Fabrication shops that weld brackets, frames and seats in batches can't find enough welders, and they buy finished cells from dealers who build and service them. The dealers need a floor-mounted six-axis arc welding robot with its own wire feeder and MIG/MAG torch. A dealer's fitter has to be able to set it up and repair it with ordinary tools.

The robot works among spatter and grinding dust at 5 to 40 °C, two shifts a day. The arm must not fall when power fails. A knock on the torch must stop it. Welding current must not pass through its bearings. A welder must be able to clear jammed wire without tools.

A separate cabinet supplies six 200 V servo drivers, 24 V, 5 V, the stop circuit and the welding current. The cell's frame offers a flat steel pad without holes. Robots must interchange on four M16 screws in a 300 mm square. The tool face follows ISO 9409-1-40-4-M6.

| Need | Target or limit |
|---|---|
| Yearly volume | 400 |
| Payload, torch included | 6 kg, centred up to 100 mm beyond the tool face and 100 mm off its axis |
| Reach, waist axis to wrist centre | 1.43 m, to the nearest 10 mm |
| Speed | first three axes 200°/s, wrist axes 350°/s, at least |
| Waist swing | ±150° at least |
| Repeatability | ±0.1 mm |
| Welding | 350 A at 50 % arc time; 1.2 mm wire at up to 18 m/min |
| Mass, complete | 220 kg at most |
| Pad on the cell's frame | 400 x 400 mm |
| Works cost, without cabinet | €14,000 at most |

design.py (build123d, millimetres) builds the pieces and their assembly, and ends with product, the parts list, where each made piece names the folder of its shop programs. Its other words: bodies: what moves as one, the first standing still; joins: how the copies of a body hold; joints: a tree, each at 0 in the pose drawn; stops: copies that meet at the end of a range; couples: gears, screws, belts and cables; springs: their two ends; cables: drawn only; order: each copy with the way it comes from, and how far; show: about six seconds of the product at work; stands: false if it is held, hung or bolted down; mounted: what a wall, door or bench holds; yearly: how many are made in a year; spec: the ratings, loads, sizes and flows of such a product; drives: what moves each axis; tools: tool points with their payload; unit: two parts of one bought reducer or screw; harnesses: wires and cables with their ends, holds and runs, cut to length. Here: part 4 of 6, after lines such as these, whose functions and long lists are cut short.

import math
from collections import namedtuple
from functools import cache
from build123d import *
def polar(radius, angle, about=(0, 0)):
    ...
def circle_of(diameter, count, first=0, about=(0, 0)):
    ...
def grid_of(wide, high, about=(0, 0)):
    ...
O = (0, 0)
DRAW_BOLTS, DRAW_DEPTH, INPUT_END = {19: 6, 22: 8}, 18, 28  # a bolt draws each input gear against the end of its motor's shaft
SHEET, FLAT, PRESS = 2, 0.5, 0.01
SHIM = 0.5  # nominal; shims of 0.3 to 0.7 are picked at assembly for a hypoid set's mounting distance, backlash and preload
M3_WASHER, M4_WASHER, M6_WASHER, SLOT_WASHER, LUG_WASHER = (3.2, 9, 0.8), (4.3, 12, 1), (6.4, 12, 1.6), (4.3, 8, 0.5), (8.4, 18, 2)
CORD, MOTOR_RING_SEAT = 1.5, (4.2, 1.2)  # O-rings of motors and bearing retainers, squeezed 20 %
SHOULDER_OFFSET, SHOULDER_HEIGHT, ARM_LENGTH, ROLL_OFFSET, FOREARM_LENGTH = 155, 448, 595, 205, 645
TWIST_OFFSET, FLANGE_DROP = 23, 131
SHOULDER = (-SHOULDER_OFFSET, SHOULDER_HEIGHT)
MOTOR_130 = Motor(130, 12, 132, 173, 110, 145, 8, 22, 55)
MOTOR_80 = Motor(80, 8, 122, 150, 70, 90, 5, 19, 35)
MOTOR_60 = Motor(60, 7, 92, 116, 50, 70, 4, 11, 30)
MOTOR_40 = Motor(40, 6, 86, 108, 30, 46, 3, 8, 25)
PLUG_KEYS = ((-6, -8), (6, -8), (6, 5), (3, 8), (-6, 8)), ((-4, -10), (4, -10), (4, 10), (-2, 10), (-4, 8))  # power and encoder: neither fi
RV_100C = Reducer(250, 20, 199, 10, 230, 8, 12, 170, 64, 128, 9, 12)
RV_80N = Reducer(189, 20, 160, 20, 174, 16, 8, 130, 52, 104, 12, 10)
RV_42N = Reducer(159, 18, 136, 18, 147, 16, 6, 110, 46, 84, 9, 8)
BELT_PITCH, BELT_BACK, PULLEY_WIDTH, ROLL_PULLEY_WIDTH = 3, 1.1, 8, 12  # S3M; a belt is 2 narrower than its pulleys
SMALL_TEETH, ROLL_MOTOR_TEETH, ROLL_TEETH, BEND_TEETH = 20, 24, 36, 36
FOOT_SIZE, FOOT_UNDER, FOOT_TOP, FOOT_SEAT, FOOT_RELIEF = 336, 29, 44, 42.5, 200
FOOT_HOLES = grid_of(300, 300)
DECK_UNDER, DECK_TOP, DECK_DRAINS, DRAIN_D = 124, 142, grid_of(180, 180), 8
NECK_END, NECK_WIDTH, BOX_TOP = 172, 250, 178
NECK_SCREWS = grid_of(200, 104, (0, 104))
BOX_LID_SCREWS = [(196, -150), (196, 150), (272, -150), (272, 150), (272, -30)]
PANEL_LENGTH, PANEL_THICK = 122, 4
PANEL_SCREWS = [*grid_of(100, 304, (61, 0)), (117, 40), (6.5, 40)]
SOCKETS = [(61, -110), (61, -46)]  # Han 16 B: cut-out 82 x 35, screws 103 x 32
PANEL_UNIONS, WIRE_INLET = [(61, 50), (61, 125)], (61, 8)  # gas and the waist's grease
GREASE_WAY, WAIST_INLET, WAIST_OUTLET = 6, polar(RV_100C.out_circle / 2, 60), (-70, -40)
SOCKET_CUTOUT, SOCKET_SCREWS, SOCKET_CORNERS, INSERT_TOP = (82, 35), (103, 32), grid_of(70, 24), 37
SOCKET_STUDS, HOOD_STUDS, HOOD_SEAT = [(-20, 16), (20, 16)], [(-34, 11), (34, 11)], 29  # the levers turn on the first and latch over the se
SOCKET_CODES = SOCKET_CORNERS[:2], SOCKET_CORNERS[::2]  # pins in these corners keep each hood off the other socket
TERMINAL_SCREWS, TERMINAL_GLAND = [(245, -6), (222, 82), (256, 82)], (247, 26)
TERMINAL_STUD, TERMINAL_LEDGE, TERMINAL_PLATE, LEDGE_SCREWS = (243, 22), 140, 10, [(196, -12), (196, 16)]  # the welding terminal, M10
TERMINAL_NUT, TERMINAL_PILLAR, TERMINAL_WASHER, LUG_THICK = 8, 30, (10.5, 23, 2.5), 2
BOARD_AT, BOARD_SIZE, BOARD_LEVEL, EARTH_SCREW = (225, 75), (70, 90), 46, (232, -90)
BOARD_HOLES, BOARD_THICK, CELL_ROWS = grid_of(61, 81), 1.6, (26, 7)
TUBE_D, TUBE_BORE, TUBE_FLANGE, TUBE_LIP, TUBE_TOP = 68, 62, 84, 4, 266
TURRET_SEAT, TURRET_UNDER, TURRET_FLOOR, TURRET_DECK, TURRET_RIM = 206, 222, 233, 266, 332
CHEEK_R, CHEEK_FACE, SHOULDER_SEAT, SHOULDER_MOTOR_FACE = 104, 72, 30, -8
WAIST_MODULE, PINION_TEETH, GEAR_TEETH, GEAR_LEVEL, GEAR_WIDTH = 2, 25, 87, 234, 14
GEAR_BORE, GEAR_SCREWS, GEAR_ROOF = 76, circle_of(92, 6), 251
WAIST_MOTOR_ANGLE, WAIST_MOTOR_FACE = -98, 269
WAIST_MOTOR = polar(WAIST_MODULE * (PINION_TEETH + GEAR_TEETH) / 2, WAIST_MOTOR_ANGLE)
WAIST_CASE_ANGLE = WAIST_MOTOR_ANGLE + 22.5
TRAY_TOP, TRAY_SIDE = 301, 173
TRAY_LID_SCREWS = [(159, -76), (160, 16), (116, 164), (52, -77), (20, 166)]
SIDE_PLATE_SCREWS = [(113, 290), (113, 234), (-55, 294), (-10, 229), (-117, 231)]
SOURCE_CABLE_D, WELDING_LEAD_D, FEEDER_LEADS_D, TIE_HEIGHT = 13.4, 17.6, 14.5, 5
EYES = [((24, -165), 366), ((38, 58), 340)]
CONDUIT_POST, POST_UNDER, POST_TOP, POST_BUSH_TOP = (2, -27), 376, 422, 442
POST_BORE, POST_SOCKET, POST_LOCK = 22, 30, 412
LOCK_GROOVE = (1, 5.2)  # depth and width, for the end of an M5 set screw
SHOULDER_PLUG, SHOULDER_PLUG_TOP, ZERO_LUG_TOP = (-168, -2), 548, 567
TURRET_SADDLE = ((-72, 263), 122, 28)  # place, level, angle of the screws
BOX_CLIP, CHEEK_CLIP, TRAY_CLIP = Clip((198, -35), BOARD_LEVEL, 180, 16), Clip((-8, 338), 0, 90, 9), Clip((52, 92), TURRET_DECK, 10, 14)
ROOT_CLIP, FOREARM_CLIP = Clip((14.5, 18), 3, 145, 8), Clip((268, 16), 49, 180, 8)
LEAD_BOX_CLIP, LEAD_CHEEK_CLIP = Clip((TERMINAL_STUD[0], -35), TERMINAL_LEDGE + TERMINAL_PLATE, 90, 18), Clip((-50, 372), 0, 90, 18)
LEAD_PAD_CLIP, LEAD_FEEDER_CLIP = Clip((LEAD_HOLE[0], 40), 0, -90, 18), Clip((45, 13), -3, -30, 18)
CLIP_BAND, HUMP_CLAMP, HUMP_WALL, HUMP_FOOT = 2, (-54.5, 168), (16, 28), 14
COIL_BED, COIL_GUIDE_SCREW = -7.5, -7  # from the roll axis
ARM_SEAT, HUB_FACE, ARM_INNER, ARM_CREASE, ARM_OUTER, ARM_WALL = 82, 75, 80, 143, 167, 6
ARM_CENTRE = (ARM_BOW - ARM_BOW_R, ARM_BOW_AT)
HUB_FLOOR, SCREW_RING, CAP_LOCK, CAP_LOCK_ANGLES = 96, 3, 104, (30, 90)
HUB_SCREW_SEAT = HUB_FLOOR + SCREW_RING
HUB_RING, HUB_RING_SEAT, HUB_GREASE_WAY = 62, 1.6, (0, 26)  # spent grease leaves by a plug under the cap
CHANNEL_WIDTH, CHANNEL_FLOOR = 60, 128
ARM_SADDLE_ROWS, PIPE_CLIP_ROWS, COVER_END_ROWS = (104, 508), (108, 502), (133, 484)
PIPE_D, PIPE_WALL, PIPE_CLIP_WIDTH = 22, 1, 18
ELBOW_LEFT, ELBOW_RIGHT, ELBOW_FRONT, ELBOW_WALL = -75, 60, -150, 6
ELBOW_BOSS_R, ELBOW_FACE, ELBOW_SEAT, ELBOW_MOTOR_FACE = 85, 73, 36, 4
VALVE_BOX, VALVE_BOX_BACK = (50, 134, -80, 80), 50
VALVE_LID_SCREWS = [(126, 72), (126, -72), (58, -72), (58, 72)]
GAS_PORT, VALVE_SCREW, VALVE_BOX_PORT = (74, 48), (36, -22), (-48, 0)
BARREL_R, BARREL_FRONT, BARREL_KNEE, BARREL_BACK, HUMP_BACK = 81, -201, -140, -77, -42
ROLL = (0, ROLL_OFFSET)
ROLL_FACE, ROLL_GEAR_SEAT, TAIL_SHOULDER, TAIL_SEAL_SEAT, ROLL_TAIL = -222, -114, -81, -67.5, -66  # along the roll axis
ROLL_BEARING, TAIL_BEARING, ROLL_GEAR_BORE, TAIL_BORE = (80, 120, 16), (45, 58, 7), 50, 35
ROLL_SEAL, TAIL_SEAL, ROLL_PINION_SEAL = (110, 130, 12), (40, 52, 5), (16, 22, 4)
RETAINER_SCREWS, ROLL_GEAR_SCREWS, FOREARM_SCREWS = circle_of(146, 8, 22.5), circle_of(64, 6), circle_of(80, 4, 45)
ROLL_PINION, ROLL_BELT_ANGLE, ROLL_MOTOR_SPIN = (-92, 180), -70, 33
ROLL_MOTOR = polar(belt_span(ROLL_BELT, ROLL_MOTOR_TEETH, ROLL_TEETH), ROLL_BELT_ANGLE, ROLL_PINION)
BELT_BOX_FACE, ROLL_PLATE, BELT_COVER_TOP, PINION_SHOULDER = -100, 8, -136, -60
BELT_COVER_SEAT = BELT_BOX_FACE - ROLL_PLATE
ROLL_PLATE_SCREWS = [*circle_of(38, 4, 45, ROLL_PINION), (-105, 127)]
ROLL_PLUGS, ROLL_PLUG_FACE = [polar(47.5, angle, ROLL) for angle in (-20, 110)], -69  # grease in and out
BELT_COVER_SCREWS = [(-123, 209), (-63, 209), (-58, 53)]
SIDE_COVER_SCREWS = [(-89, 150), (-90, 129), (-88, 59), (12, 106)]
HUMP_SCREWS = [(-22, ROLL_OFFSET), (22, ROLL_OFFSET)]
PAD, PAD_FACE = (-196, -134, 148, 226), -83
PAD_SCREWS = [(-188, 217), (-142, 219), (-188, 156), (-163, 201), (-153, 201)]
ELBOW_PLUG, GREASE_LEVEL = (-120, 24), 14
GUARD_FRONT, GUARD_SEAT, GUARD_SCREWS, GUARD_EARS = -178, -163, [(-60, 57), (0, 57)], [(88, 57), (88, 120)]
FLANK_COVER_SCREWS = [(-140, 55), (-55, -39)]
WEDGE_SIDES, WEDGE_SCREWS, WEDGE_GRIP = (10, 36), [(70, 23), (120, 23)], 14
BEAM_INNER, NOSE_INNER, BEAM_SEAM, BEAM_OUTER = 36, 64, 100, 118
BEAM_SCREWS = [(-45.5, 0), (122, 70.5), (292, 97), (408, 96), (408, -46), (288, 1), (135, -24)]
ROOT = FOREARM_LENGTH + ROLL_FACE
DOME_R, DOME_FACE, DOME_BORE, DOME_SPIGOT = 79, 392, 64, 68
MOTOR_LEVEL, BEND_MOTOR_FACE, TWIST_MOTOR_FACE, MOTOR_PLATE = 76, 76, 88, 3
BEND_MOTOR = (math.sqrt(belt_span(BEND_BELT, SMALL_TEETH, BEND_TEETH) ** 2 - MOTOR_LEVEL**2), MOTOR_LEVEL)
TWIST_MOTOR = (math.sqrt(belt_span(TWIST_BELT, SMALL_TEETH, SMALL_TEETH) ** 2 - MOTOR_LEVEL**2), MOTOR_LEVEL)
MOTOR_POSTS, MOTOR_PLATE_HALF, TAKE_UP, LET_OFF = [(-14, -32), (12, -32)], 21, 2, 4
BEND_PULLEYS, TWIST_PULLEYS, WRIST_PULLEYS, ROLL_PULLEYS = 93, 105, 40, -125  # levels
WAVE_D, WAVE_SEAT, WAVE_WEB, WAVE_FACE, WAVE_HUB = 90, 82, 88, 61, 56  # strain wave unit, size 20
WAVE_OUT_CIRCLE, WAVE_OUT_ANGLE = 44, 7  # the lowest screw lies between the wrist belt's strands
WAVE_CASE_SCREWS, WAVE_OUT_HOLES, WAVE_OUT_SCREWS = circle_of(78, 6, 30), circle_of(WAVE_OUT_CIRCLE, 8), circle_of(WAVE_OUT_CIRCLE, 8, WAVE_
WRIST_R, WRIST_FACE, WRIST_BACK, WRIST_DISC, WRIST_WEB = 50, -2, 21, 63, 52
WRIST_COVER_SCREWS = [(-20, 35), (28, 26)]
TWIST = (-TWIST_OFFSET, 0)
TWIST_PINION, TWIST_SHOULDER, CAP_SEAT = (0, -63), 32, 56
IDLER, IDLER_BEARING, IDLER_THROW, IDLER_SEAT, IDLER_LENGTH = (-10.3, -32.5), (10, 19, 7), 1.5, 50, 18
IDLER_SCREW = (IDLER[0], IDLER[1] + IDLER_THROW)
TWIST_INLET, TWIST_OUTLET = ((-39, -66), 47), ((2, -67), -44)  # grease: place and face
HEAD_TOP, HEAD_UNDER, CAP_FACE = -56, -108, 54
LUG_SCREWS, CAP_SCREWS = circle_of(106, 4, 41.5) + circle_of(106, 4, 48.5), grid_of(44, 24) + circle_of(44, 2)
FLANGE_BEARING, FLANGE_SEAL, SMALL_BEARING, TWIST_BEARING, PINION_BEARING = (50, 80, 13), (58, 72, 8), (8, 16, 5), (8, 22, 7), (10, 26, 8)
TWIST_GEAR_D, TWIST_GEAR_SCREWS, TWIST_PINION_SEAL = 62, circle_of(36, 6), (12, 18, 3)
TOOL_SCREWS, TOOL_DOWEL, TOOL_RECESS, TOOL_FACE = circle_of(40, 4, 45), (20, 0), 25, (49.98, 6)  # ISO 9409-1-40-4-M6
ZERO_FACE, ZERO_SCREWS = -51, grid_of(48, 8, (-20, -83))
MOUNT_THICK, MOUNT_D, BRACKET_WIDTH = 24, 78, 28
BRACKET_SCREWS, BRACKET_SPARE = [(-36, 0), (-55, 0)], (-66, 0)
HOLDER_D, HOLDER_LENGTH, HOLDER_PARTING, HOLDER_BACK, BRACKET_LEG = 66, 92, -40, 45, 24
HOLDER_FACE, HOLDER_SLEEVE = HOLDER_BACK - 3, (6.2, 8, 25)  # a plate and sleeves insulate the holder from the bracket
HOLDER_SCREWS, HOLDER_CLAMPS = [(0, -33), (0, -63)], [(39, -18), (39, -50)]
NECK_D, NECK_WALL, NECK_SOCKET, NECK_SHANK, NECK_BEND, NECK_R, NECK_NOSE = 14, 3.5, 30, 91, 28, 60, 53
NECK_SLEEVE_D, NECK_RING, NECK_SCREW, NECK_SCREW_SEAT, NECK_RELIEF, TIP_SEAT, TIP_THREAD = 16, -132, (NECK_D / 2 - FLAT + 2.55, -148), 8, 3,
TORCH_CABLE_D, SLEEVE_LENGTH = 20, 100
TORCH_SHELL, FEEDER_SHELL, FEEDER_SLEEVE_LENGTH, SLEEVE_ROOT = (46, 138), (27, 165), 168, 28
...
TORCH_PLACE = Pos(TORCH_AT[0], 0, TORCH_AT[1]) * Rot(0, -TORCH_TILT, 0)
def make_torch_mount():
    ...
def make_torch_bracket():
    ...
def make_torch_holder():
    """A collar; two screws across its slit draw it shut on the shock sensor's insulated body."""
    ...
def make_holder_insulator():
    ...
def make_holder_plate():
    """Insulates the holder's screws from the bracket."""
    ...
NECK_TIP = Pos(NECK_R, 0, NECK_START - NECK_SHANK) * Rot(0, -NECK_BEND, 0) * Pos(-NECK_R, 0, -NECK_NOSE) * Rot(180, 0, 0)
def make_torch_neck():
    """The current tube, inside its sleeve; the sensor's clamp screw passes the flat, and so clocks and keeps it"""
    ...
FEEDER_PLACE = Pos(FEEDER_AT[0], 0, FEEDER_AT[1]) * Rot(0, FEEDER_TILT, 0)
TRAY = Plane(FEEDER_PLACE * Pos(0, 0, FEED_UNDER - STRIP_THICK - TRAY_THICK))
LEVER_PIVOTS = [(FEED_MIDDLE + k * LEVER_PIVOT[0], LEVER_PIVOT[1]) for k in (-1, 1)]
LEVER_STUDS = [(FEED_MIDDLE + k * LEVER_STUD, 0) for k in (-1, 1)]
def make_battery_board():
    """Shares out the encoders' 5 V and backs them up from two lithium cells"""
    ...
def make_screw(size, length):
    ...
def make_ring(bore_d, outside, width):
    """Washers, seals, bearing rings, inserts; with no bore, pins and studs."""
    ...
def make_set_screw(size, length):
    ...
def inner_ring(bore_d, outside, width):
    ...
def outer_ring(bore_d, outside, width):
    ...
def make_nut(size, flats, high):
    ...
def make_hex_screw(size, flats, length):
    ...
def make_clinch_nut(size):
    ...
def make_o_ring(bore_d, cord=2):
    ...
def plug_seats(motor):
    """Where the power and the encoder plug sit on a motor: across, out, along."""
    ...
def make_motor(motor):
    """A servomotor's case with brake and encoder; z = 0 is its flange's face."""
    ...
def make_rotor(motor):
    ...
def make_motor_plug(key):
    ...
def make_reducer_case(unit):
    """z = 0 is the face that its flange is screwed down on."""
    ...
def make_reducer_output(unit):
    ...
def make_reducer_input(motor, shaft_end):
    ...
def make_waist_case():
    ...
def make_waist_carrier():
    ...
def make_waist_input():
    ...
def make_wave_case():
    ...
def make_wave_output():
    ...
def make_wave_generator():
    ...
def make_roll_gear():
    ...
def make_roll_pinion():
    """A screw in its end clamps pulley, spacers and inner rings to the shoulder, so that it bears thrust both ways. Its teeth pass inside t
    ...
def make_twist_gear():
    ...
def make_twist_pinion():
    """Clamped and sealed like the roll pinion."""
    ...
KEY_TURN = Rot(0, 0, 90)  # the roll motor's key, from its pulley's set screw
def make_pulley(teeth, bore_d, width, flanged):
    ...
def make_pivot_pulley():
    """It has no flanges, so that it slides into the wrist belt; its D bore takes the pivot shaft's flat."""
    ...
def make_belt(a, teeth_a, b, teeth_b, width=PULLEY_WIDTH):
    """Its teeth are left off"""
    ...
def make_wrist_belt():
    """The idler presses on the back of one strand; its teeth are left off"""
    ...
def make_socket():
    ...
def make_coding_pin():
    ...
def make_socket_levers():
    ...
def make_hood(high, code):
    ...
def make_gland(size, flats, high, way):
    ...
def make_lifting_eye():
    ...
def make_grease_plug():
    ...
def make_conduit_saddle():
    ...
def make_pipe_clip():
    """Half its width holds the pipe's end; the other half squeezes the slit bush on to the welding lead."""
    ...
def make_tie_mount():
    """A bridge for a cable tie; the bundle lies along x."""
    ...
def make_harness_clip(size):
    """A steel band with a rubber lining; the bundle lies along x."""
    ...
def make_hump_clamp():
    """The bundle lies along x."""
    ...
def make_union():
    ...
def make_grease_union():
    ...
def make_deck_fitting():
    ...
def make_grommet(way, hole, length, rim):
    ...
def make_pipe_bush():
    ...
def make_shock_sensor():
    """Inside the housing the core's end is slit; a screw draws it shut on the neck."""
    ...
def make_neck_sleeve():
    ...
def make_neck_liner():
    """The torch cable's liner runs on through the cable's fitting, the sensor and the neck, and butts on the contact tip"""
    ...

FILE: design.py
def make_power_pin():
    with BuildPart() as piece:
        round_body(-PIN_DEPTH, [(POWER_PIN_D - 0.04, 0), (22, FEEDER_GRIP.shoulder + 1), (GRIP_D, FEEDER_CABLE_END)], [(7.05, 10 - PIN_DEPTH), (5, 60), (8, FEEDER_CABLE_END)])
        prism(Y, pad(20, 9, 0, (0, -PIN_SCREW[0])), POWER_PIN_D / 2 - 1, POWER_PIN_D, mode=CUT)  # the set screw locks it in this notch
        prism(X, rect(-11, 11, 4, 24, 3), 4, 16)
        prism(X, disc(8, (0, 14)), 16, 3.3, mode=CUT)
        prism(X, disc(10, (0, GAS_INLET)), 0, 30, mode=CUT)
    return piece.part


def make_bend_sleeve(length):
    with BuildPart() as piece:
        r = TORCH_CABLE_D / 2
        revolved(Z, O, (r, -SLEEVE_ROOT), (GRIP_D / 2, -SLEEVE_ROOT), (GRIP_D / 2, -5), (16.8, -5), (16.8, 0), (13, length - 33), (12.2, length - 32), (13, length - 31), (12.5, length, 1), (r, length))
    return piece.part


@cache
def make_gas_elbow():
    """z = 0 is the hose's axis; the hose leaves along x."""
    with BuildPart() as piece:
        prism(Z, disc(10), -ELBOW_STEM, -8)
        prism(Z, hexagon(13), -15, -8)
        prism(Z, disc(13), -8, 7, edge=4)
        prism(X, disc(12), 0, 20, edge=1)
        prism(Z, disc(4), -ELBOW_STEM, 1, mode=CUT)
        prism(X, disc(3.8), 0, 20, mode=CUT)
    return piece.part


def make_gas_valve():
    with BuildPart() as piece:
        prism(Z, rect(-12, 44, -30, 12, 3), 0, -28)
        prism(Z, disc(30, (16, -10)), -28, -62, edge=2)
        prism(Z, disc(10), 0, -22, mode=CUT)
        prism(Z, disc(4, VALVE_SCREW), 0, -10, mode=CUT)
    return piece.part


def make_feed_motor():
    face = FEEDER_RIM
    with BuildPart() as piece:
        prism(Y, rect(FEED_MIDDLE - 34, FEED_MIDDLE + 34, -54, 20, 6), face, face - 40, edge=4)
        prism(X, disc(40, (face - 21, 6)), FEED_MIDDLE, 208, edge=3)
        prism(Y, disc(5, *FEED_MOTOR_SCREWS), face, face - 10, mode=CUT)
        revolved(Y, FEED_GEAR, *steps(face - 30, [(24.1, face - 10), (FEED_SHAFT + 0.1, face)], edge=0), mode=CUT)
    return piece.part


def make_feed_shaft():
    face = FEEDER_RIM
    with BuildPart() as piece:
        round_body(face - 29.95, [(24, face - 10.05), (FEED_SHAFT + 2 * PRESS, 5)], edge=0.3)
        prism(Z, parallel_key(FEED_SHAFT), -11, 3)
    return piece.part


def make_coupling():
    with BuildPart() as piece:
        round_body(-10, [(12, 0), (17, 22), (21, 40), (16, 50)], [(4, 50)])
        for start, end, flats in ((0, 6, 19), (14, 20, 19), (26, 38, 24)):
            prism(Z, hexagon(flats) - disc(4), start, end)
    return piece.part


def make_coupling_nut():
    with BuildPart() as piece:
        round_body(40, [(33, 64)], edge=3)
        prism(Z, disc(16), 40, 64, mode=CUT)
        prism(Z, disc(3, *circle_of(34, 12)), 40, 64, mode=CUT)
    return piece.part


def make_conduit_end(ferrule, bend):
    """The wire conduit's threaded end with its spring guard, which bends by so many degrees toward +x."""
    turns, fine = 11, 8
    coil = [(guard_place(ferrule, bend, k / turns / fine) * Pos(*polar(9, 360 * k / fine))).position for k in range(-3, turns * fine + 4)]
    with BuildPart() as piece:
        with BuildLine():
            path = Spline(coil)
        with BuildSketch(Plane(path @ 0, z_dir=path % 0)):
            Circle(1.3)
        sweep()
        round_body(-12, [(16, 0), (23, ferrule)], [(LINER_D + 0.1, 0), (CONDUIT_RED + 0.2, ferrule)])
        add(guard_place(ferrule, bend, 1) * make_ring(CONDUIT_RED + 0.6, 23, 16))
    return piece.part


def guard_place(ferrule, bend, share):
    radius = GUARD_LENGTH / math.radians(bend)
    return Pos(radius, 0, ferrule) * Rot(0, bend * share, 0) * Pos(-radius, 0, 0)


# ---------------------------------------------------------------- where the pieces sit
ARM = Pos(SHOULDER[0], 0, SHOULDER[1])
ELBOW = ARM * Pos(0, 0, ARM_LENGTH)
WRIST = ELBOW * Pos(-FOREARM_LENGTH, 0, ROLL_OFFSET)
FLANGE = WRIST * Pos(-TWIST_OFFSET, 0, -FLANGE_DROP)
TORCH = FLANGE * TORCH_PLACE
NOZZLE = TORCH * NECK_TIP
FEEDER = ELBOW * FEEDER_PLACE
OUTLET = FEEDER * Rot(0, -90, 0)
INLET = FEEDER * Pos(STRAIGHTENER_END, 0, 0) * Rot(0, 90, 0)
UPPER_END = INLET * Pos(0, 0, 64)
POST = Pos(*CONDUIT_POST, POST_BUSH_TOP)
TERMINAL = Pos(*TERMINAL_STUD, TERMINAL_LEDGE + TERMINAL_PLATE + TERMINAL_NUT)  # the face under the welding lead's lug
WAIST_UNIT = Pos(0, 0, TURRET_SEAT)
SHOULDER_UNIT = place(Y, SHOULDER, SHOULDER_SEAT)
ELBOW_UNIT = ELBOW * place(Y, O, ELBOW_SEAT)
BEND_AXIS = WRIST * place(Y, O, 0)
ROLL_AXIS = ELBOW * place(X, ROLL, 0)

ROLL_PINION_AXIS = ELBOW * place(Y, ROLL_PINION, 0, -1)
TWIST_PINION_AXIS = WRIST * place(Y, TWIST_PINION, 0)
FLANGE_SEAT = WRIST * Pos(*TWIST, HEAD_UNDER)
MOTORS = {
    "Waist": (MOTOR_80, place(Z, WAIST_MOTOR, WAIST_MOTOR_FACE, -1)),
    "Shoulder": (MOTOR_130, place(Y, SHOULDER, SHOULDER_MOTOR_FACE)),
    "Elbow": (MOTOR_80, ELBOW * place(Y, O, ELBOW_MOTOR_FACE)),
    "Roll": (MOTOR_60, ELBOW * place(Y, ROLL_MOTOR, BELT_BOX_FACE, -1, ROLL_MOTOR_SPIN)),
    "Bend": (MOTOR_40, WRIST * place(Y, BEND_MOTOR, BEND_MOTOR_FACE)),
    "Twist": (MOTOR_40, WRIST * place(Y, TWIST_MOTOR, TWIST_MOTOR_FACE)),
}
MOTOR_PLUGS = [frame * Pos(*seat) for motor, frame in list(MOTORS.values())[:3] for seat in plug_seats(motor)]
PULLEYS = {  # teeth, bore, place, body
    "Roll motor pulley-1": (ROLL_MOTOR_TEETH, MOTOR_60.shaft, MOTORS["Roll"][1] * Pos(0, 0, BELT_BOX_FACE - ROLL_PULLEYS - ROLL_PULLEY_WIDTH), "roll rotor"),
    "Roll pulley-1": (ROLL_TEETH, 10, ELBOW * place(Y, ROLL_PINION, ROLL_PULLEYS), "roll pinion"),
    "Bend pulley-1": (BEND_TEETH, 20, BEND_AXIS * Pos(0, 0, BEND_PULLEYS), "bend input"),
    "Small pulley-1": (SMALL_TEETH, 8, WRIST * place(Y, BEND_MOTOR, BEND_PULLEYS), "bend rotor"),
    "Small pulley-2": (SMALL_TEETH, 8, WRIST * place(Y, TWIST_MOTOR, TWIST_PULLEYS), "twist rotor"),
    "Small pulley-3": (SMALL_TEETH, 8, BEND_AXIS * Pos(0, 0, TWIST_PULLEYS), "pivot shaft"),
    "Small pulley-4": (SMALL_TEETH, 8, TWIST_PINION_AXIS * Pos(0, 0, WRIST_PULLEYS), "twist pinion"),
}
UNFLANGED = ["Roll pulley-1"]  # its belt slides on from the side
SMALL_BEARINGS = [BEND_AXIS * Pos(0, 0, WAVE_FACE - 5), BEND_AXIS * Pos(0, 0, BEND_PULLEYS + 3)]
TWIST_BEARINGS = [TWIST_PINION_AXIS * Pos(0, 0, z) for z in (TWIST_SHOULDER + SHIM, CAP_SEAT - SHIM - TWIST_BEARING[2])]
PINION_BEARINGS = [ROLL_PINION_AXIS * Pos(0, 0, z) for z in (SHIM - PINION_SHOULDER, -BELT_BOX_FACE - SHIM - PINION_BEARING[2])]
GREASE_PLUGS = {  # place, body
    "shoulder in": (place(Z, SHOULDER_PLUG, SHOULDER_PLUG_TOP), "turret"),
    "elbow in": (ELBOW * place(Y, ELBOW_PLUG, ELBOW_RIGHT + 8), "elbow"),
    "waist out": (place(Z, WAIST_OUTLET, TURRET_DECK), "turret"),
    "shoulder out": (ARM * place(Y, O, HUB_FLOOR), "lower arm"),
    "elbow out": (ELBOW * place(Y, O, HUB_FLOOR), "lower arm"),
    "roll in": (ELBOW * place(X, ROLL_PLUGS[0], ROLL_PLUG_FACE), "elbow"),
    "roll out": (ELBOW * place(X, ROLL_PLUGS[1], ROLL_PLUG_FACE), "elbow"),
    "twist in": (WRIST * place(Y, *TWIST_INLET), "wrist"),
}
SOCKET_PLACES = places(PANEL, SOCKETS, PANEL_THICK)
INLET_GLAND = Pos(0, 0, BOX_TOP + SHEET) * place(INLET_WALL, TERMINAL_GLAND, 0, -1)
COVER_GLAND = FEEDER * place(Y, FEEDER_GLAND, FEEDER_COVER_STEP - 3, -1)
SADDLES = [place(Y, TURRET_SADDLE[0], TURRET_SADDLE[1], 1, -TURRET_SADDLE[2]), *[ARM * place(Y, on_arm(z), CHANNEL_FLOOR, 1, -arm_angle(z)) for z in ARM_SADDLE_ROWS], ELBOW * SADDLE_PAD.location]
PIPE_LEVEL = ARM_OUTER + SHEET + PIPE_D / 2
VALVE = ELBOW * place(Y, GAS_PORT, ELBOW_LEFT, -1)
GAS_ELBOWS = [VALVE * Pos(0, 0, 20) * Rot(0, 0, 125), OUTLET * place(X, (0, GAS_INLET), 49, 1, 180)]
UNIONS, LINER_GLAND, DECK_FITTING = places(PANEL, PANEL_UNIONS, PANEL_THICK), place(PANEL, WIRE_INLET, PANEL_THICK), place(Z, WAIST_INLET, DECK_UNDER, -1)
GROMMET = ELBOW * place(X, VALVE_BOX_PORT, VALVE_BOX[1] + 0.2)
PIPE_BUSHES = [ARM * place(Y, on_arm(z), PIPE_LEVEL, 1, -arm_angle(z)) * Rot(tip, 0, 0) for z, tip in zip(PIPE_CLIP_ROWS, (-90, 90))]
TIE_MOUNT, HUMP_CLAMP_PLACE = ELBOW * place(X, (-10, 15), VALVE_BOX[0] + 6, 1, -90), ELBOW * place(Y, HUMP_CLAMP, HUMP_WALL[0], -1, 90)
COIL_GUIDE_SEAT = ELBOW * place(Y, (HUMP_CLAMP[0], ROLL_OFFSET + COIL_GUIDE_SCREW), HUMP_WALL[0], -1)
CLIPS = {  # sizes, place, body
    "Box clip-1": (BOX_CLIP, place(Z, BOX_CLIP.at, BOX_CLIP.seat, 1, BOX_CLIP.angle), "base"),
    "Cheek clip-1": (CHEEK_CLIP, place(Y, CHEEK_CLIP.at, CHEEK_CLIP.seat, -1, CHEEK_CLIP.angle), "turret"),
    "Tray clip-1": (TRAY_CLIP, place(Z, TRAY_CLIP.at, TRAY_CLIP.seat, 1, TRAY_CLIP.angle), "turret"),
    "Forearm clip-1": (FOREARM_CLIP, WRIST * place(Y, FOREARM_CLIP.at, FOREARM_CLIP.seat, 1, 180 - FOREARM_CLIP.angle), "forearm"),
    "Forearm clip-2": (ROOT_CLIP, WRIST * place(X, ROOT_CLIP.at, ROOT + ROOT_CLIP.seat, 1, ROOT_CLIP.angle), "forearm"),
    "Lead clip-1": (LEAD_BOX_CLIP, place(Z, LEAD_BOX_CLIP.at, LEAD_BOX_CLIP.seat, 1, LEAD_BOX_CLIP.angle), "base"),
    "Lead clip-2": (LEAD_CHEEK_CLIP, place(Y, LEAD_CHEEK_CLIP.at, LEAD_CHEEK_CLIP.seat, -1, LEAD_CHEEK_CLIP.angle), "turret"),
    "Lead clip-3": (LEAD_PAD_CLIP, place(PAD_UNDERSIDE, LEAD_PAD_CLIP.at, LEAD_PAD_CLIP.seat, -1, 180 - LEAD_PAD_CLIP.angle), "turret"),
    "Lead clip-4": (LEAD_FEEDER_CLIP, FEEDER * place(X, LEAD_FEEDER_CLIP.at, LEAD_FEEDER_CLIP.seat, -1, 180 - LEAD_FEEDER_CLIP.angle), "elbow"),
}
EARTHS = [place(Z, EARTH_SCREW, BOARD_LEVEL), ARM * place(Y, ARM_EARTH, CHANNEL_FLOOR, 1, 98)]
LOCKS = [*[ARM * place(view, O, cap) for view, _, cap in CAP_LOCKS], Pos(*CONDUIT_POST) * place(X, (0, POST_LOCK), POST_BORE / 2)]
LEVERS = [FEEDER * Pos(FEED_MIDDLE, 0, 0) * Rot(0, 0, angle) for angle in (180, 0)]
STUDS = places(Z, LEVER_STUDS, 0, 1, FEEDER)
FEEDER_ENDS = {1: "front", 2: "rear"}
FEED_BEARINGS = [FEEDER * place(Y, at, y) for at in FEED_ROLLS for y in (ROLL_FACES[0], ROLL_FACES[1] - FEED_BEARING[2])]


def meshed(toward, teeth, mate):
    """The turn of a gear that lies in this direction from a mate whose first tooth is on +x."""
    return toward + 180 + (toward * mate + 180) / teeth


PINION_TURN = Rot(0, 0, -meshed(WAIST_MOTOR_ANGLE, PINION_TEETH, GEAR_TEETH))
ROLL_TURNS = [-meshed(math.degrees(math.atan2(z - FEED_GEAR[1], x - FEED_GEAR[0])), FEED_TEETH, FEED_TEETH) for x, z in FEED_ROLLS]

SCREWS = {  # set: piece, body, places
    "foot": ("Screw M16x45", "base", places(Z, FOOT_HOLES, FOOT_SEAT + 3)),
    "box": ("Screw M6x16", "base", places(X, NECK_SCREWS, NECK_END + 7)),
    "box lid": ("Screw M4x8", "base", places(Z, BOX_LID_SCREWS, BOX_TOP + SHEET)),
    "panel": ("Screw M4x10", "base", places(PANEL, PANEL_SCREWS, PANEL_THICK)),
    "sockets": ("Screw M4x8", "base", [p for frame in SOCKET_PLACES for p in places(Z, grid_of(*SOCKET_SCREWS), 4, 1, frame)]),
    "inlet cover": ("Screw M3x8", "base", places(Z, TERMINAL_SCREWS, BOX_TOP + SHEET + 3)),
    "board": ("Screw M3x6", "base", places(Z, shifted(BOARD_HOLES, BOARD_AT), BOARD_LEVEL + BOARD_THICK)),
    "waist carrier": ("Screw M12x35", "base", places(Z, circle_of(RV_100C.out_circle, RV_100C.out_screws), DECK_UNDER, -1)),
    "waist case": ("Screw M12x35", "turret", places(Z, circle_of(RV_100C.circle, RV_100C.screws, WAIST_CASE_ANGLE), TURRET_SEAT - RV_100C.flange, -1)),
    "centre gear": ("Screw M6x16", "waist input", places(Z, GEAR_SCREWS, GEAR_LEVEL + 7)),
    "waist motor": ("Screw M5x16", "turret", places(Z, circle_of(MOTOR_80.circle, 4, 45), -MOTOR_80.flange, -1, MOTORS["Waist"][1])),
    "turret lid": ("Screw M4x8", "turret", places(Z, TRAY_LID_SCREWS, TRAY_TOP + SHEET)),
    "side plate": ("Screw M4x8", "turret", places(Y, SIDE_PLATE_SCREWS, TRAY_SIDE + SHEET)),
    "shoulder case": ("Screw M8x30", "turret", places(Z, circle_of(RV_80N.circle, RV_80N.screws), RV_80N.flange, 1, SHOULDER_UNIT)),
    "shoulder motor": ("Screw M8x20", "turret", places(Z, circle_of(MOTOR_130.circle, 4, 45), -MOTOR_130.flange, -1, MOTORS["Shoulder"][1])),
    "shoulder hub": ("Screw M10x35", "lower arm", places(Y, circle_of(RV_80N.out_circle, RV_80N.out_screws), HUB_SCREW_SEAT, 1, ARM)),
    "elbow hub": ("Screw M8x35", "lower arm", places(Y, circle_of(RV_42N.out_circle, RV_42N.out_screws), HUB_SCREW_SEAT, 1, ELBOW)),
    "turret saddle": ("Screw M4x10", "turret", places(Z, saddle_screws(O, 0), 3, 1, SADDLES[0])),
    "arm saddles": ("Screw M4x10", "lower arm", [p for frame in SADDLES[1:3] for p in places(Z, saddle_screws(O, 0), 3, 1, frame)]),
    "elbow saddle": ("Screw M4x10", "elbow", places(Z, saddle_screws(O, 0), 3, 1, SADDLES[3])),
    "harness cover": ("Bright screw M5x12", "lower arm", places(Y, COVER_SCREWS, ARM_OUTER + SHEET, 1, ARM)),
    "cover ends": ("Bright screw M3x8", "lower arm", places(Y, COVER_END_SCREWS, ARM_OUTER + SHEET, 1, ARM)),
    "pipe clips": ("Bright screw M4x6", "lower arm", places(Y, PIPE_CLIP_SCREWS, ARM_OUTER + SHEET + 1, 1, ARM)),
    "elbow case": ("Screw M6x30", "elbow", places(Z, circle_of(RV_42N.circle, RV_42N.screws), RV_42N.flange, 1, ELBOW_UNIT)),
    "elbow motor": ("Screw M5x16", "elbow", places(Z, circle_of(MOTOR_80.circle, 4, 45), -MOTOR_80.flange, -1, MOTORS["Elbow"][1])),
    "roll motor": ("Screw M4x16", "elbow", places(Z, circle_of(MOTOR_60.circle, 4, 45), ROLL_PLATE + SLOT_WASHER[2], 1, MOTORS["Roll"][1])),
    "belt cover": ("Painted screw M4x20", "elbow", places(Y, BELT_COVER_SCREWS, BELT_COVER_SEAT - 4, -1, ELBOW)),
    "roll retainer": ("Screw M5x20", "elbow", places(Z, RETAINER_SCREWS, BARREL_FRONT - 12, -1, ROLL_AXIS)),
    "side cover": ("Painted screw M4x8", "elbow", places(Y, SIDE_COVER_SCREWS, ELBOW_RIGHT + SHEET, 1, ELBOW)),
    "back cover": ("Painted screw M4x8", "elbow", places(X, HUMP_SCREWS, HUMP_BACK + SHEET, 1, ELBOW)),
    "flank cover": ("Painted screw M4x8", "elbow", places(Y, FLANK_COVER_SCREWS, ELBOW_LEFT - SHEET, -1, ELBOW)),
    "guard ears": ("Painted screw M4x8", "elbow", places(X, GUARD_EARS, GUARD_FRONT, -1, ELBOW)),
    "pad plate": ("Painted screw M4x8", "elbow", places(Y, PAD_SCREWS, PAD_FACE - SHEET, -1, ELBOW)),
    "valve lid": ("Painted screw M4x8", "elbow", places(Y, VALVE_LID_SCREWS, ELBOW_LEFT - SHEET, -1, ELBOW)),
    "valve": ("Painted screw M4x8", "elbow", places(Z, [VALVE_SCREW], SHEET, 1, VALVE)),
    "cable guard": ("Painted screw M4x20", "elbow", places(X, GUARD_SCREWS, GUARD_SEAT, -1, ELBOW)),
    "roll gear": ("Screw M5x16", "forearm", places(Z, ROLL_GEAR_SCREWS, ROLL_GEAR_SEAT + 6, 1, ROLL_AXIS)),
    "forearm": ("Painted screw M8x40", "forearm", places(X, FOREARM_SCREWS, DOME_FACE, -1, WRIST)),
    "wave case": ("Screw M4x16", "forearm", places(Z, WAVE_CASE_SCREWS, WAVE_WEB, 1, BEND_AXIS)),
    "bend motor": ("Screw M3x8", "forearm", places(Z, circle_of(MOTOR_40.circle, 4, 45), MOTOR_PLATE, 1, MOTORS["Bend"][1])),
    "twist motor": ("Screw M3x8", "forearm", places(Z, circle_of(MOTOR_40.circle, 4, 45), MOTOR_PLATE, 1, MOTORS["Twist"][1])),
    "motor plates": ("Screw M4x10", "forearm", [p for at, face in WRIST_MOTORS for p in places(Y, shifted(MOTOR_POSTS, at), face + MOTOR_PLATE, 1, WRIST)]),
    "forearm cover": ("Painted screw M4x16", "forearm", places(Y, BEAM_SCREWS, BEAM_SEAM + 9, 1, WRIST)),
    "wave output": ("Screw M4x16", "wrist", places(Y, WAVE_OUT_SCREWS, WRIST_WEB, -1, WRIST)),
    "pinion cap": ("Painted screw M3x8", "wrist", places(Z, CAP_SCREWS, CAP_FACE + 3, 1, TWIST_PINION_AXIS)),
    "wrist cover": ("Painted screw M4x8", "wrist", places(Y, WRIST_COVER_SCREWS, WRIST_FACE - SHEET, -1, WRIST)),
    "flange retainer": ("Painted screw M3x16", "wrist", places(Z, LUG_SCREWS, -6, -1, FLANGE_SEAT)),
    "zero block": ("Bright screw M2.5x8", "wrist", places(Y, ZERO_SCREWS, ZERO_FACE - 3, -1, WRIST)),
    "twist gear": ("Screw M4x16", "flange", places(Z, TWIST_GEAR_SCREWS, FLANGE_BEARING[2] + SHIM + 8, 1, FLANGE_SEAT)),
    "torch mount": ("Screw M6x20", "flange", places(Z, TOOL_SCREWS, -12, -1, FLANGE)),
    "torch bracket": ("Painted screw M8x40", "flange", places(Z, BRACKET_SCREWS, -MOUNT_THICK - 28, -1, FLANGE)),
    "torch holder": ("Screw M6x40", "flange", places(X, HOLDER_SCREWS, HOLDER_BACK + BRACKET_LEG + 2 + M6_WASHER[2], 1, TORCH)),
    "neck clamp": ("Screw M5x20", "flange", places(Y, [NECK_SCREW], NECK_SCREW_SEAT, 1, TORCH)),
    "holder clamp": ("Screw M5x20", "flange", places(X, HOLDER_CLAMPS, -8, -1, TORCH)),
    "torch shell": ("Bright screw M3x20", "flange", places(Y, TORCH_EARS, -EAR_HALF, -1, TORCH)),
    "feeder shell": ("Bright screw M3x20", "elbow", places(Y, FEEDER_EARS, -EAR_HALF, -1, OUTLET)),
    "wedge": ("Screw M6x25", "elbow", places(ROOF, WEDGE_SCREWS, WEDGE_GRIP, 1, ELBOW)),
    "tray": ("Screw M6x16", "elbow", places(TRAY, TRAY_SCREWS, TRAY_THICK, 1, ELBOW)),
    "feed plate": ("Screw M6x20", "elbow", places(TRAY, FEED_FEET, -BUSH_FLANGE, -1, ELBOW)),
    "feed motor": ("Screw M5x25", "elbow", places(Y, FEED_MOTOR_SCREWS, FEED_FLOOR + BUSH_FLANGE, 1, FEEDER)),
    "roll axles": ("Bright screw M4x8", "elbow", places(Y, FEED_ROLLS, ROLL_FACES[1] + AXLE_FLOAT + M4_WASHER[2], 1, FEEDER)),
    "lever axles": ("Bright screw M4x8", "elbow", places(Y, LEVER_PIVOTS, LEVER_WIDTH / 2 + AXLE_FLOAT + M4_WASHER[2], 1, FEEDER)),
    "wire guide": ("Bright screw M4x30", "elbow", places(Y, GUIDE_SCREWS, 11, 1, FEEDER)),
    "straightener": ("Screw M4x16", "elbow", places(Y, STRAIGHTENER_SCREWS, FEEDER_RIM, -1, FEEDER)),
    "straightener rolls": ("Bright screw M5x12", "elbow", places(Y, STRAIGHTENER_ROLLS, 2.5, 1, FEEDER)),
    "feeder cover": ("Screw M3x8", "elbow", places(Y, FEEDER_COVER_SCREWS, FEEDER_RIM - 4, -1, FEEDER)),
    "roll plate": ("Screw M4x16", "elbow", places(Y, ROLL_PLATE_SCREWS, BELT_COVER_SEAT, -1, ELBOW)),
    "roll pinion": ("Screw M4x8", "roll pinion", places(Z, [O], M4_WASHER[2] - ROLL_PULLEYS, 1, ROLL_PINION_AXIS)),
    "twist pinion": ("Screw M3x6", "twist pinion", places(Z, [O], CAP_SEAT - SHIM + M3_WASHER[2], 1, TWIST_PINION_AXIS)),
    "idler": ("Screw M4x25", "wrist", places(Y, [IDLER_SCREW], IDLER_SEAT - IDLER_LENGTH, -1, WRIST)),
    "window": ("Screw M4x10", "elbow", places(Y, WINDOW_SCREWS, FEED_FRONT + WINDOW_THICK, 1, FEEDER)),
    "earth": ("Earth screw M5x12", "base", places(Z, [O], 1.8, 1, EARTHS[0])),
    "arm earth": ("Earth screw M5x12", "lower arm", places(Z, [O], 1.8, 1, EARTHS[1])),
    **{copy: ("Screw M5x10", body, places(Z, [(0, clip_reach(clip.size))], CLIP_BAND - 0.2, 1, frame)) for copy, (clip, frame, body) in CLIPS.items()},
    "hump clamp": ("Painted screw M4x20", "elbow", places(Y, [HUMP_CLAMP], HUMP_WALL[1], 1, ELBOW)),
    "coil guide": ("Screw M5x20", "elbow", places(Z, [O], HUMP_WALL[0] - HUMP_WALL[1], -1, COIL_GUIDE_SEAT)),
    "welding lug": ("Bright screw M8x16", "elbow", places(X, [(0, 14)], 16 + LUG_THICK + LUG_WASHER[2], 1, OUTLET)),
    "lead bracket": ("Screw M4x10", "elbow", places(X, LEAD_BRACKET_SCREWS, LEAD_FEEDER_CLIP.seat, -1, FEEDER)),
    "terminal plate": ("Screw M6x20", "base", places(Z, LEDGE_SCREWS, TERMINAL_LEDGE + TERMINAL_PLATE + M6_WASHER[2])),
    "shoulder input": ("Screw M8x25", "shoulder rotor", places(Z, [O], INPUT_END, 1, SHOULDER_UNIT)),
    "elbow input": ("Screw M6x40", "elbow rotor", places(Z, [O], INPUT_END, 1, ELBOW_UNIT)),
    "pivot pulley": ("Screw M4x8", "pivot shaft", places(Z, [O], WRIST_PULLEYS - M4_WASHER[2], -1, BEND_AXIS)),
}


def screws(piece):
    size, length = (float(n) for n in piece.rpartition("M")[2].split("x"))
    return [frame * make_screw(size, length) for name, _, frames in SCREWS.values() if name == piece for frame in frames]


def under(name, washer):
    """The places of the washers under a set of screws."""
    return [frame * Pos(0, 0, -washer[2]) for frame in SCREWS[name][2]]


def motor_case(name):
    return MOTORS[name][1] * make_motor(MOTORS[name][0])


def motor_rotor(name, turned=Location()):
    return MOTORS[name][1] * turned * make_rotor(MOTORS[name][0])


def motor_ring(name):
    return MOTORS[name][1] * Pos(0, 0, MOTOR_RING_SEAT[1] / 2) * make_o_ring(MOTORS[name][0].pilot, CORD)


def pulley_width(bore_d):
    """The 200 W roll drive has the wider belt."""
    return ROLL_PULLEY_WIDTH if bore_d in (MOTOR_60.shaft, PINION_BEARING[0]) else PULLEY_WIDTH


def pulley(copy):
    teeth, bore_d, frame, _ = PULLEYS[copy]
    return frame * make_pulley(teeth, bore_d, pulley_width(bore_d), copy not in UNFLANGED)


def harness_clip(copy):
    clip, frame, _ = CLIPS[copy]
    return frame * make_harness_clip(clip.size)


def lock_screw():
    """A set screw whose end bears in a lock groove; z = 0 is the bore's wall."""
    return Pos(0, 0, 10 - LOCK_GROOVE[0] - 0.05) * make_set_screw(5, 10)

def laid(view, h):
    """The place of a sheet drawn in this view."""
    return level(view, h).location


if __name__ == "__main__":
    assembly = Compound(children=[
        Pos() * make_floor_plate(),  # Floor plate-1
        Pos() * make_base(),  # Base-1
        *[frame * make_ring(17, 30, 3) for frame in places(Z, FOOT_HOLES, FOOT_SEAT)],  # Foot washer
        Pos() * make_connector_box(),  # Connector box-1
        *[frame * make_ring(5.3, 10, 1) for frame in EARTHS],  # Earth lock washer
        Pos(0, 0, BOX_TOP) * make_box_lid(),  # Box lid-1
        Pos(0, 0, BOX_TOP + SHEET) * make_inlet_cover(),  # Inlet cover-1
        INLET_GLAND * make_gland(25, 30, 32, SOURCE_CABLE_D),  # Inlet gland-1
        INLET_GLAND * Pos(0, 0, -8) * make_nut(25, 30, 5),  # Inlet gland nut-1
        Pos() * make_terminal_plate(),  # Terminal plate-1
        place(Z, TERMINAL_STUD, TERMINAL_LEDGE, -1) * make_hex_screw(10, 17, 35),  # Terminal stud-1
        TERMINAL * Pos(0, 0, -TERMINAL_NUT) * make_nut(10, 17, TERMINAL_NUT),  # Terminal nut-1
        TERMINAL * Pos(0, 0, LUG_THICK) * make_nut(10, 17, TERMINAL_PILLAR),  # Terminal pillar-1
        TERMINAL * Pos(0, 0, LUG_THICK + TERMINAL_PILLAR) * make_ring(*TERMINAL_WASHER),  # Terminal washer-1
        TERMINAL * Pos(0, 0, LUG_THICK + TERMINAL_PILLAR + TERMINAL_WASHER[2]) * make_hex_screw(10, 17, 16),  # Terminal screw-1
        PANEL.location * make_connector_panel(),  # Connector panel-1
        *[frame * make_socket() for frame in SOCKET_PLACES],  # Base socket
        *[frame * make_socket_levers() for frame in SOCKET_PLACES],  # Socket levers
        SOCKET_PLACES[0] * Pos(0, 0, HOOD_SEAT) * make_hood(76, SOCKET_CODES[0]),  # Power hood-1
        SOCKET_PLACES[1] * Pos(0, 0, HOOD_SEAT) * make_hood(61, SOCKET_CODES[1]),  # Signal hood-1
        *[frame * Pos(*at, INSERT_TOP) * make_coding_pin() for frame, code in zip(SOCKET_PLACES, SOCKET_CODES) for at in code],  # Coding pin
        UNIONS[0] * make_union(),  # Bulkhead union-1
        UNIONS[1] * make_grease_union(),  # Grease union-1
        DECK_FITTING * make_deck_fitting(),  # Deck fitting-1
        place(Z, WAIST_INLET, DECK_TOP - MOTOR_RING_SEAT[1] / 2) * make_o_ring(10, CORD),  # Deck O-ring-1
        LINER_GLAND * make_gland(20, 27, 30, CONDUIT_RED),  # Liner gland-1
        LINER_GLAND * Pos(0, 0, -PANEL_THICK - 5) * make_nut(20, 26, 5),  # Liner gland nut-1
        *[frame * Pos(0, 0, -PANEL_THICK - 4) * make_nut(12, 17, 4) for frame in UNIONS],  # Union nut
        TIE_MOUNT * make_tie_mount(),  # Tie mount-1
        harness_clip("Box clip-1"),  # Box clip-1
        harness_clip("Cheek clip-1"),  # Cheek clip-1
        harness_clip("Tray clip-1"),  # Tray clip-1
        *[harness_clip(f"Forearm clip-{n}") for n in (1, 2)],  # Forearm clip
        *[harness_clip(f"Lead clip-{n}") for n in range(1, 5)],  # Lead clip
        HUMP_CLAMP_PLACE * make_hump_clamp(),  # Hump clamp-1
        GROMMET * make_grommet(FEEDER_LEADS_D, 20, 8, 25),  # Grommet-1
        *[frame * make_pipe_bush() for frame in PIPE_BUSHES],  # Pipe bush
        Pos(*BOARD_AT, BOARD_LEVEL) * make_battery_board(),  # Battery board-1
        Pos(0, 0, DECK_TOP - TUBE_LIP) * make_cable_tube(),  # Cable tube-1
        Pos() * make_tube_lining(),  # Tube lining-1
        Pos(0, 0, DECK_TOP + 1) * make_o_ring(TUBE_D),  # Tube O-ring-1
        motor_ring("Waist"),  # Waist motor O-ring-1
        motor_ring("Shoulder"),  # Shoulder motor O-ring-1
        motor_ring("Elbow"),  # Elbow motor O-ring-1
        *[frame * make_clinch_nut(3) for frame in places(Z, TERMINAL_SCREWS, BOX_TOP, -1)],  # Clinch nut M3
        *[frame * make_clinch_nut(4) for frame in places(Y, PIPE_CLIP_SCREWS, ARM_OUTER, -1, ARM)],  # Clinch nut M4
        WAIST_UNIT * make_waist_carrier(),  # Waist reducer carrier-1
        WAIST_UNIT * make_waist_case(),  # Waist reducer case-1
        WAIST_UNIT * make_waist_input(),  # Waist reducer input-1
        WAIST_UNIT * Pos(0, 0, 5) * make_o_ring(RV_100C.pilot - 3.2),  # Waist O-ring-1
        Pos(0, 0, GEAR_LEVEL) * make_centre_gear(),  # Centre gear-1
        Pos(0, 0, GEAR_ROOF) * make_ring(TUBE_D, 90, 10),  # Waist seal-1
        Pos() * make_turret(),  # Turret-1
        motor_case("Waist"),  # Waist motor-1
        motor_rotor("Waist", PINION_TURN),  # Waist rotor-1
        place(Z, WAIST_MOTOR, GEAR_LEVEL - 1) * PINION_TURN.inverse() * make_waist_pinion(),  # Waist pinion-1
        place(Z, WAIST_MOTOR, GEAR_LEVEL - 1) * PINION_TURN.inverse() * place(Y, (0, 23), MOTOR_80.shaft / 2 + 8) * make_set_screw(5, 8),  # Set screw M5-1
        Pos(0, 0, TRAY_TOP) * make_turret_lid(),  # Turret lid-1
        laid(Y, TRAY_SIDE + SHEET) * make_turret_side_plate(),  # Turret side plate-1
        Pos(*CONDUIT_POST) * make_post_bush(),  # Post bush-1
        *[Pos(*at, top) * make_lifting_eye() for at, top in EYES],  # Lifting eye
        *[frame * make_grease_plug() for frame, _ in GREASE_PLUGS.values()],  # Grease plug
        SHOULDER_UNIT * make_reducer_case(RV_80N),  # Shoulder reducer case-1
        SHOULDER_UNIT * make_reducer_output(RV_80N),  # Shoulder reducer output-1
        SHOULDER_UNIT * make_reducer_input(MOTOR_130, SHOULDER_MOTOR_FACE + MOTOR_130.reach - SHOULDER_SEAT),  # Shoulder reducer input-1
        SHOULDER_UNIT * Pos(0, 0, -6) * make_o_ring(RV_80N.pilot - 3.2),  # Shoulder O-ring-1
        motor_case("Shoulder"),  # Shoulder motor-1
        motor_rotor("Shoulder"),  # Shoulder rotor-1
        *[frame * make_motor_plug(PLUG_KEYS[0]) for frame in MOTOR_PLUGS[::2]],  # Motor plug
        *[frame * make_motor_plug(PLUG_KEYS[1]) for frame in MOTOR_PLUGS[1::2]],  # Encoder plug
        ARM * make_lower_arm(),  # Lower arm-1
        *[ARM * place(Y, at, ARM_SEAT + HUB_RING_SEAT / 2) * make_o_ring(HUB_RING) for at, _, _ in HUBS],  # Hub O-ring
        ARM * place(Y, O, HUB_SCREW_SEAT) * make_shoulder_cap(),  # Shoulder cap-1
        ELBOW * place(Y, O, HUB_SCREW_SEAT) * make_elbow_cap(),  # Elbow cap-1
        ARM * laid(Y, HUB_SCREW_SEAT) * make_shoulder_screw_ring(),  # Shoulder screw ring-1
        ELBOW * laid(Y, HUB_SCREW_SEAT) * make_elbow_screw_ring(),  # Elbow screw ring-1
        *[frame * lock_screw() for frame in LOCKS],  # Lock screw
        *[frame * make_conduit_saddle() for frame in SADDLES],  # Conduit saddle
        ARM * laid(Y, ARM_OUTER + SHEET) * make_harness_cover(),  # Harness cover-1
        ARM * place(Y, ARM_CENTRE, PIPE_LEVEL, -1, arm_angle(PIPE_CLIP_ROWS[0])) * make_cable_pipe(),  # Cable pipe-1
        *[ARM * place(Y, on_arm(z), ARM_OUTER + SHEET, 1, -arm_angle(z)) * make_pipe_clip() for z in PIPE_CLIP_ROWS],  # Pipe clip
        ELBOW * make_elbow_housing(),  # Elbow housing-1
        ELBOW_UNIT * make_reducer_case(RV_42N),  # Elbow reducer case-1
        ELBOW_UNIT * make_reducer_output(RV_42N),  # Elbow reducer output-1
        ELBOW_UNIT * make_reducer_input(MOTOR_80, ELBOW_MOTOR_FACE + MOTOR_80.reach - ELBOW_SEAT),  # Elbow reducer input-1
        ELBOW_UNIT * Pos(0, 0, -6) * make_o_ring(RV_42N.pilot - 3.2),  # Elbow O-ring-1
        motor_case("Elbow"),  # Elbow motor-1
        motor_rotor("Elbow"),  # Elbow rotor-1
        ELBOW * laid(Y, ELBOW_LEFT) * make_valve_lid(),  # Valve lid-1
        VALVE * make_gas_valve(),  # Gas valve-1
        *[frame * make_gas_elbow() for frame in GAS_ELBOWS],  # Gas elbow
        ELBOW * laid(Y, ELBOW_RIGHT + SHEET) * make_elbow_side_cover(),  # Elbow side cover-1
        ELBOW * laid(X, HUMP_BACK) * make_elbow_back_cover(),  # Elbow back cover-1
        ELBOW * laid(Y, PAD_FACE) * make_pad_plate(),  # Pad plate-1
        ELBOW * laid(Y, ELBOW_LEFT) * make_elbow_flank_cover(),  # Elbow flank cover-1
        ELBOW * make_cable_guard(),  # Cable guard-1
        ELBOW * make_roll_motor_plate(),  # Roll motor plate-1
        *[frame * make_ring(*SLOT_WASHER) for frame in under("roll motor", SLOT_WASHER)],  # Slot washer
        motor_case("Roll"),  # Roll motor-1
        motor_rotor("Roll", KEY_TURN),  # Roll rotor-1
        pulley("Roll motor pulley-1"),  # Roll motor pulley-1
        pulley("Roll pulley-1"),  # Roll pulley-1
        ELBOW * Pos(0, ROLL_PULLEYS, 0) * make_belt(ROLL_MOTOR, ROLL_MOTOR_TEETH, ROLL_PINION, ROLL_TEETH, ROLL_PULLEY_WIDTH),  # Roll belt-1
        ELBOW * make_belt_cover(),  # Belt cover-1
        ROLL_PINION_AXIS * make_roll_pinion(),  # Roll pinion-1
        *[frame * inner_ring(*PINION_BEARING) for frame in PINION_BEARINGS],  # Pinion bearing inner
        *[frame * outer_ring(*PINION_BEARING) for frame in PINION_BEARINGS],  # Pinion bearing outer
        *[frame * Pos(0, 0, z) * make_ring(19, PINION_BEARING[1] - 0.1, SHIM) for frame, z in zip(PINION_BEARINGS, (-SHIM, PINION_BEARING[2]))],  # Pinion shim
        PINION_BEARINGS[0] * Pos(0, 0, PINION_BEARING[2]) * make_pinion_spacer(),  # Pinion spacer-1
        PINION_BEARINGS[1] * Pos(0, 0, PINION_BEARING[2]) * make_pulley_spacer(),  # Pulley spacer-1
        *[frame * make_ring(*M4_WASHER) for name in ("roll pinion", "roll axles", "lever axles", "pivot pulley") for frame in under(name, M4_WASHER)],  # Washer M4
        *[TWIST_PINION_AXIS * Pos(0, 0, WRIST_PULLEYS + z) * make_ring(8.1, 12, SHIM) for z in (-SHIM, PULLEY_WIDTH)],  # Shim ring
        TWIST_PINION_AXIS * Pos(0, 0, CAP_SEAT - SHIM) * make_ring(*M3_WASHER),  # Washer M3-1
        ROLL_AXIS * Pos(0, 0, ROLL_FACE) * make_roll_shaft(),  # Roll shaft-1
        ROLL_AXIS * Pos(0, 0, BARREL_FRONT) * inner_ring(*ROLL_BEARING),  # Roll bearing inner-1
        ROLL_AXIS * Pos(0, 0, BARREL_FRONT) * outer_ring(*ROLL_BEARING),  # Roll bearing outer-1
        ROLL_AXIS * Pos(0, 0, BARREL_FRONT + ROLL_BEARING[2]) * make_roll_spacer(),  # Roll spacer-1
        ROLL_AXIS * Pos(0, 0, ROLL_GEAR_SEAT - SHIM) * make_roll_gear_shim(),  # Roll gear shim-1
        ROLL_AXIS * Pos(0, 0, ROLL_GEAR_SEAT) * make_roll_gear(),  # Roll gear-1
        ROLL_AXIS * Pos(0, 0, TAIL_SHOULDER) * inner_ring(*TAIL_BEARING),  # Tail bearing inner-1
        ROLL_AXIS * Pos(0, 0, TAIL_SHOULDER) * outer_ring(*TAIL_BEARING),  # Tail bearing outer-1
        ELBOW * place(X, ROLL, BARREL_FRONT, -1) * make_roll_retainer(),  # Roll retainer-1
        ELBOW * place(X, ROLL, BARREL_FRONT - 7, -1) * make_ring(*ROLL_SEAL),  # Roll seal-1
        ROLL_AXIS * Pos(0, 0, TAIL_SEAL_SEAT - TAIL_SEAL[2]) * make_ring(*TAIL_SEAL),  # Tail seal-1
        ELBOW * place(Y, ROLL_PINION, PINION_SHOULDER) * make_ring(*ROLL_PINION_SEAL),  # Roll pinion seal-1
        ROLL_AXIS * Pos(0, 0, BARREL_FRONT + MOTOR_RING_SEAT[1] / 2) * make_o_ring(ROLL_BEARING[1], CORD),  # Roll retainer O-ring-1
        WRIST * make_forearm(),  # Forearm-1
        WRIST * make_forearm_cover(),  # Forearm cover-1
        *[WRIST * laid(Y, face + MOTOR_PLATE) * Pos(*at) * make_wrist_motor_plate() for at, face in WRIST_MOTORS],  # Wrist motor plate
        motor_case("Bend"),  # Bend motor-1
        motor_rotor("Bend"),  # Bend rotor-1
        motor_case("Twist"),  # Twist motor-1
        motor_rotor("Twist"),  # Twist rotor-1
        pulley("Bend pulley-1"),  # Bend pulley-1
        *[pulley(f"Small pulley-{n}") for n in range(1, 5)],  # Small pulley
        BEND_AXIS * Pos(0, 0, WRIST_PULLEYS) * make_pivot_pulley(),  # Pivot pulley-1
        BEND_AXIS * Pos(0, 0, WRIST_PULLEYS + PULLEY_WIDTH) * make_pivot_spacer(),  # Pivot spacer-1
        *[frame * place(X, (0, pulley_width(bore_d) / 2), bore_d / 2 - FLAT * (bore_d != MOTOR_60.shaft) + 4) * make_set_screw(3, 4) for _, bore_d, frame, _ in PULLEYS.values()],  # Set screw M3
        WRIST * Pos(0, BEND_PULLEYS, 0) * make_belt(BEND_MOTOR, SMALL_TEETH, O, BEND_TEETH),  # Bend belt-1
        WRIST * Pos(0, TWIST_PULLEYS, 0) * make_belt(TWIST_MOTOR, SMALL_TEETH, O, SMALL_TEETH),  # Twist belt-1
        WRIST * Pos(0, WRIST_PULLEYS, 0) * make_wrist_belt(),  # Wrist belt-1
        WRIST * place(Y, IDLER, IDLER_SEAT, -1) * make_idler_eccentric(),  # Idler eccentric-1
        WRIST * place(Y, IDLER, WRIST_PULLEYS + 0.5) * make_ring(*IDLER_BEARING),  # Idler-1
        BEND_AXIS * make_wave_case(),  # Bend reducer case-1
        BEND_AXIS * Rot(0, 0, -WAVE_OUT_ANGLE) * make_wave_output(),  # Bend reducer output-1
        BEND_AXIS * make_wave_generator(),  # Bend reducer input-1
        BEND_AXIS * make_pivot_shaft(),  # Pivot shaft-1
        *[frame * inner_ring(*SMALL_BEARING) for frame in SMALL_BEARINGS],  # Wrist bearing inner
        *[frame * outer_ring(*SMALL_BEARING) for frame in SMALL_BEARINGS],  # Wrist bearing outer
        *[frame * inner_ring(*TWIST_BEARING) for frame in TWIST_BEARINGS],  # Twist bearing inner
        *[frame * outer_ring(*TWIST_BEARING) for frame in TWIST_BEARINGS],  # Twist bearing outer
        *[frame * Pos(0, 0, z) * make_ring(16, TWIST_BEARING[1] - 0.1, SHIM) for frame, z in zip(TWIST_BEARINGS, (-SHIM, TWIST_BEARING[2]))],  # Twist shim
        WRIST * place(Y, *TWIST_OUTLET, -1) * make_set_screw(6, 6),  # Outlet plug-1
        WRIST * make_wrist_body(),  # Wrist body-1
        WRIST * laid(Y, WRIST_FACE) * make_wrist_cover(),  # Wrist cover-1
        WRIST * laid(Y, ZERO_FACE) * make_zero_block(),  # Zero block-1
        TWIST_PINION_AXIS * make_twist_pinion(),  # Twist pinion-1
        TWIST_PINION_AXIS * Pos(0, 0, CAP_FACE) * make_pinion_cap(),  # Pinion cap-1
        FLANGE_SEAT * Pos(0, 0, FLANGE_BEARING[2]) * make_twist_gear_shim(),  # Twist gear shim-1
        FLANGE_SEAT * Pos(0, 0, FLANGE_BEARING[2] + SHIM) * make_twist_gear(),  # Twist gear-1
        FLANGE_SEAT * inner_ring(*FLANGE_BEARING),  # Flange bearing inner-1
        FLANGE_SEAT * outer_ring(*FLANGE_BEARING),  # Flange bearing outer-1
        FLANGE_SEAT * make_flange_retainer(),  # Flange retainer-1
        FLANGE_SEAT * Pos(0, 0, -10) * make_ring(*FLANGE_SEAL),  # Flange seal-1
        TWIST_PINION_AXIS * Pos(0, 0, TWIST_SHOULDER - TWIST_PINION_SEAL[2]) * make_ring(*TWIST_PINION_SEAL),  # Twist pinion seal-1
        FLANGE_SEAT * Pos(0, 0, MOTOR_RING_SEAT[1] / 2) * make_o_ring(FLANGE_BEARING[1], CORD),  # Flange retainer O-ring-1
        FLANGE * make_tool_flange(),  # Tool flange-1
        FLANGE * Pos(*TOOL_DOWEL, -6) * make_ring(0, 6 + PRESS, 12),  # Tool dowel-1
        FLANGE * make_torch_mount(),  # Torch mount-1
        FLANGE * make_torch_bracket(),  # Torch bracket-1
        TORCH * make_torch_holder(),  # Torch holder-1
        TORCH * laid(X, HOLDER_FACE) * make_holder_insulator(),  # Holder insulator-1
        *[frame * make_ring(*HOLDER_SLEEVE) for frame in places(X, HOLDER_SCREWS, HOLDER_BACK, 1, TORCH)],  # Insulating sleeve
        TORCH * Pos(HOLDER_BACK + BRACKET_LEG, 0, 0) * make_holder_plate(),  # Holder plate-1
        *[frame * make_ring(5, 6, 8) for frame in (*[stud * Pos(0, 0, KNOB_LEVEL) for stud in STUDS], COIL_GUIDE_SEAT)],  # Insert M5
        ELBOW * Pos(0, 0, ROLL_OFFSET) * make_coil_guide(),  # Coil guide-1
        TORCH * make_shock_sensor(),  # Shock sensor-1
        TORCH * Pos(0, 0, NECK_RING) * make_o_ring(NECK_D, CORD),  # Sensor O-ring-1
        TORCH * make_torch_neck(),  # Torch neck-1
        TORCH * make_neck_sleeve(),  # Neck sleeve-1
        TORCH * make_neck_liner(),  # Neck liner-1
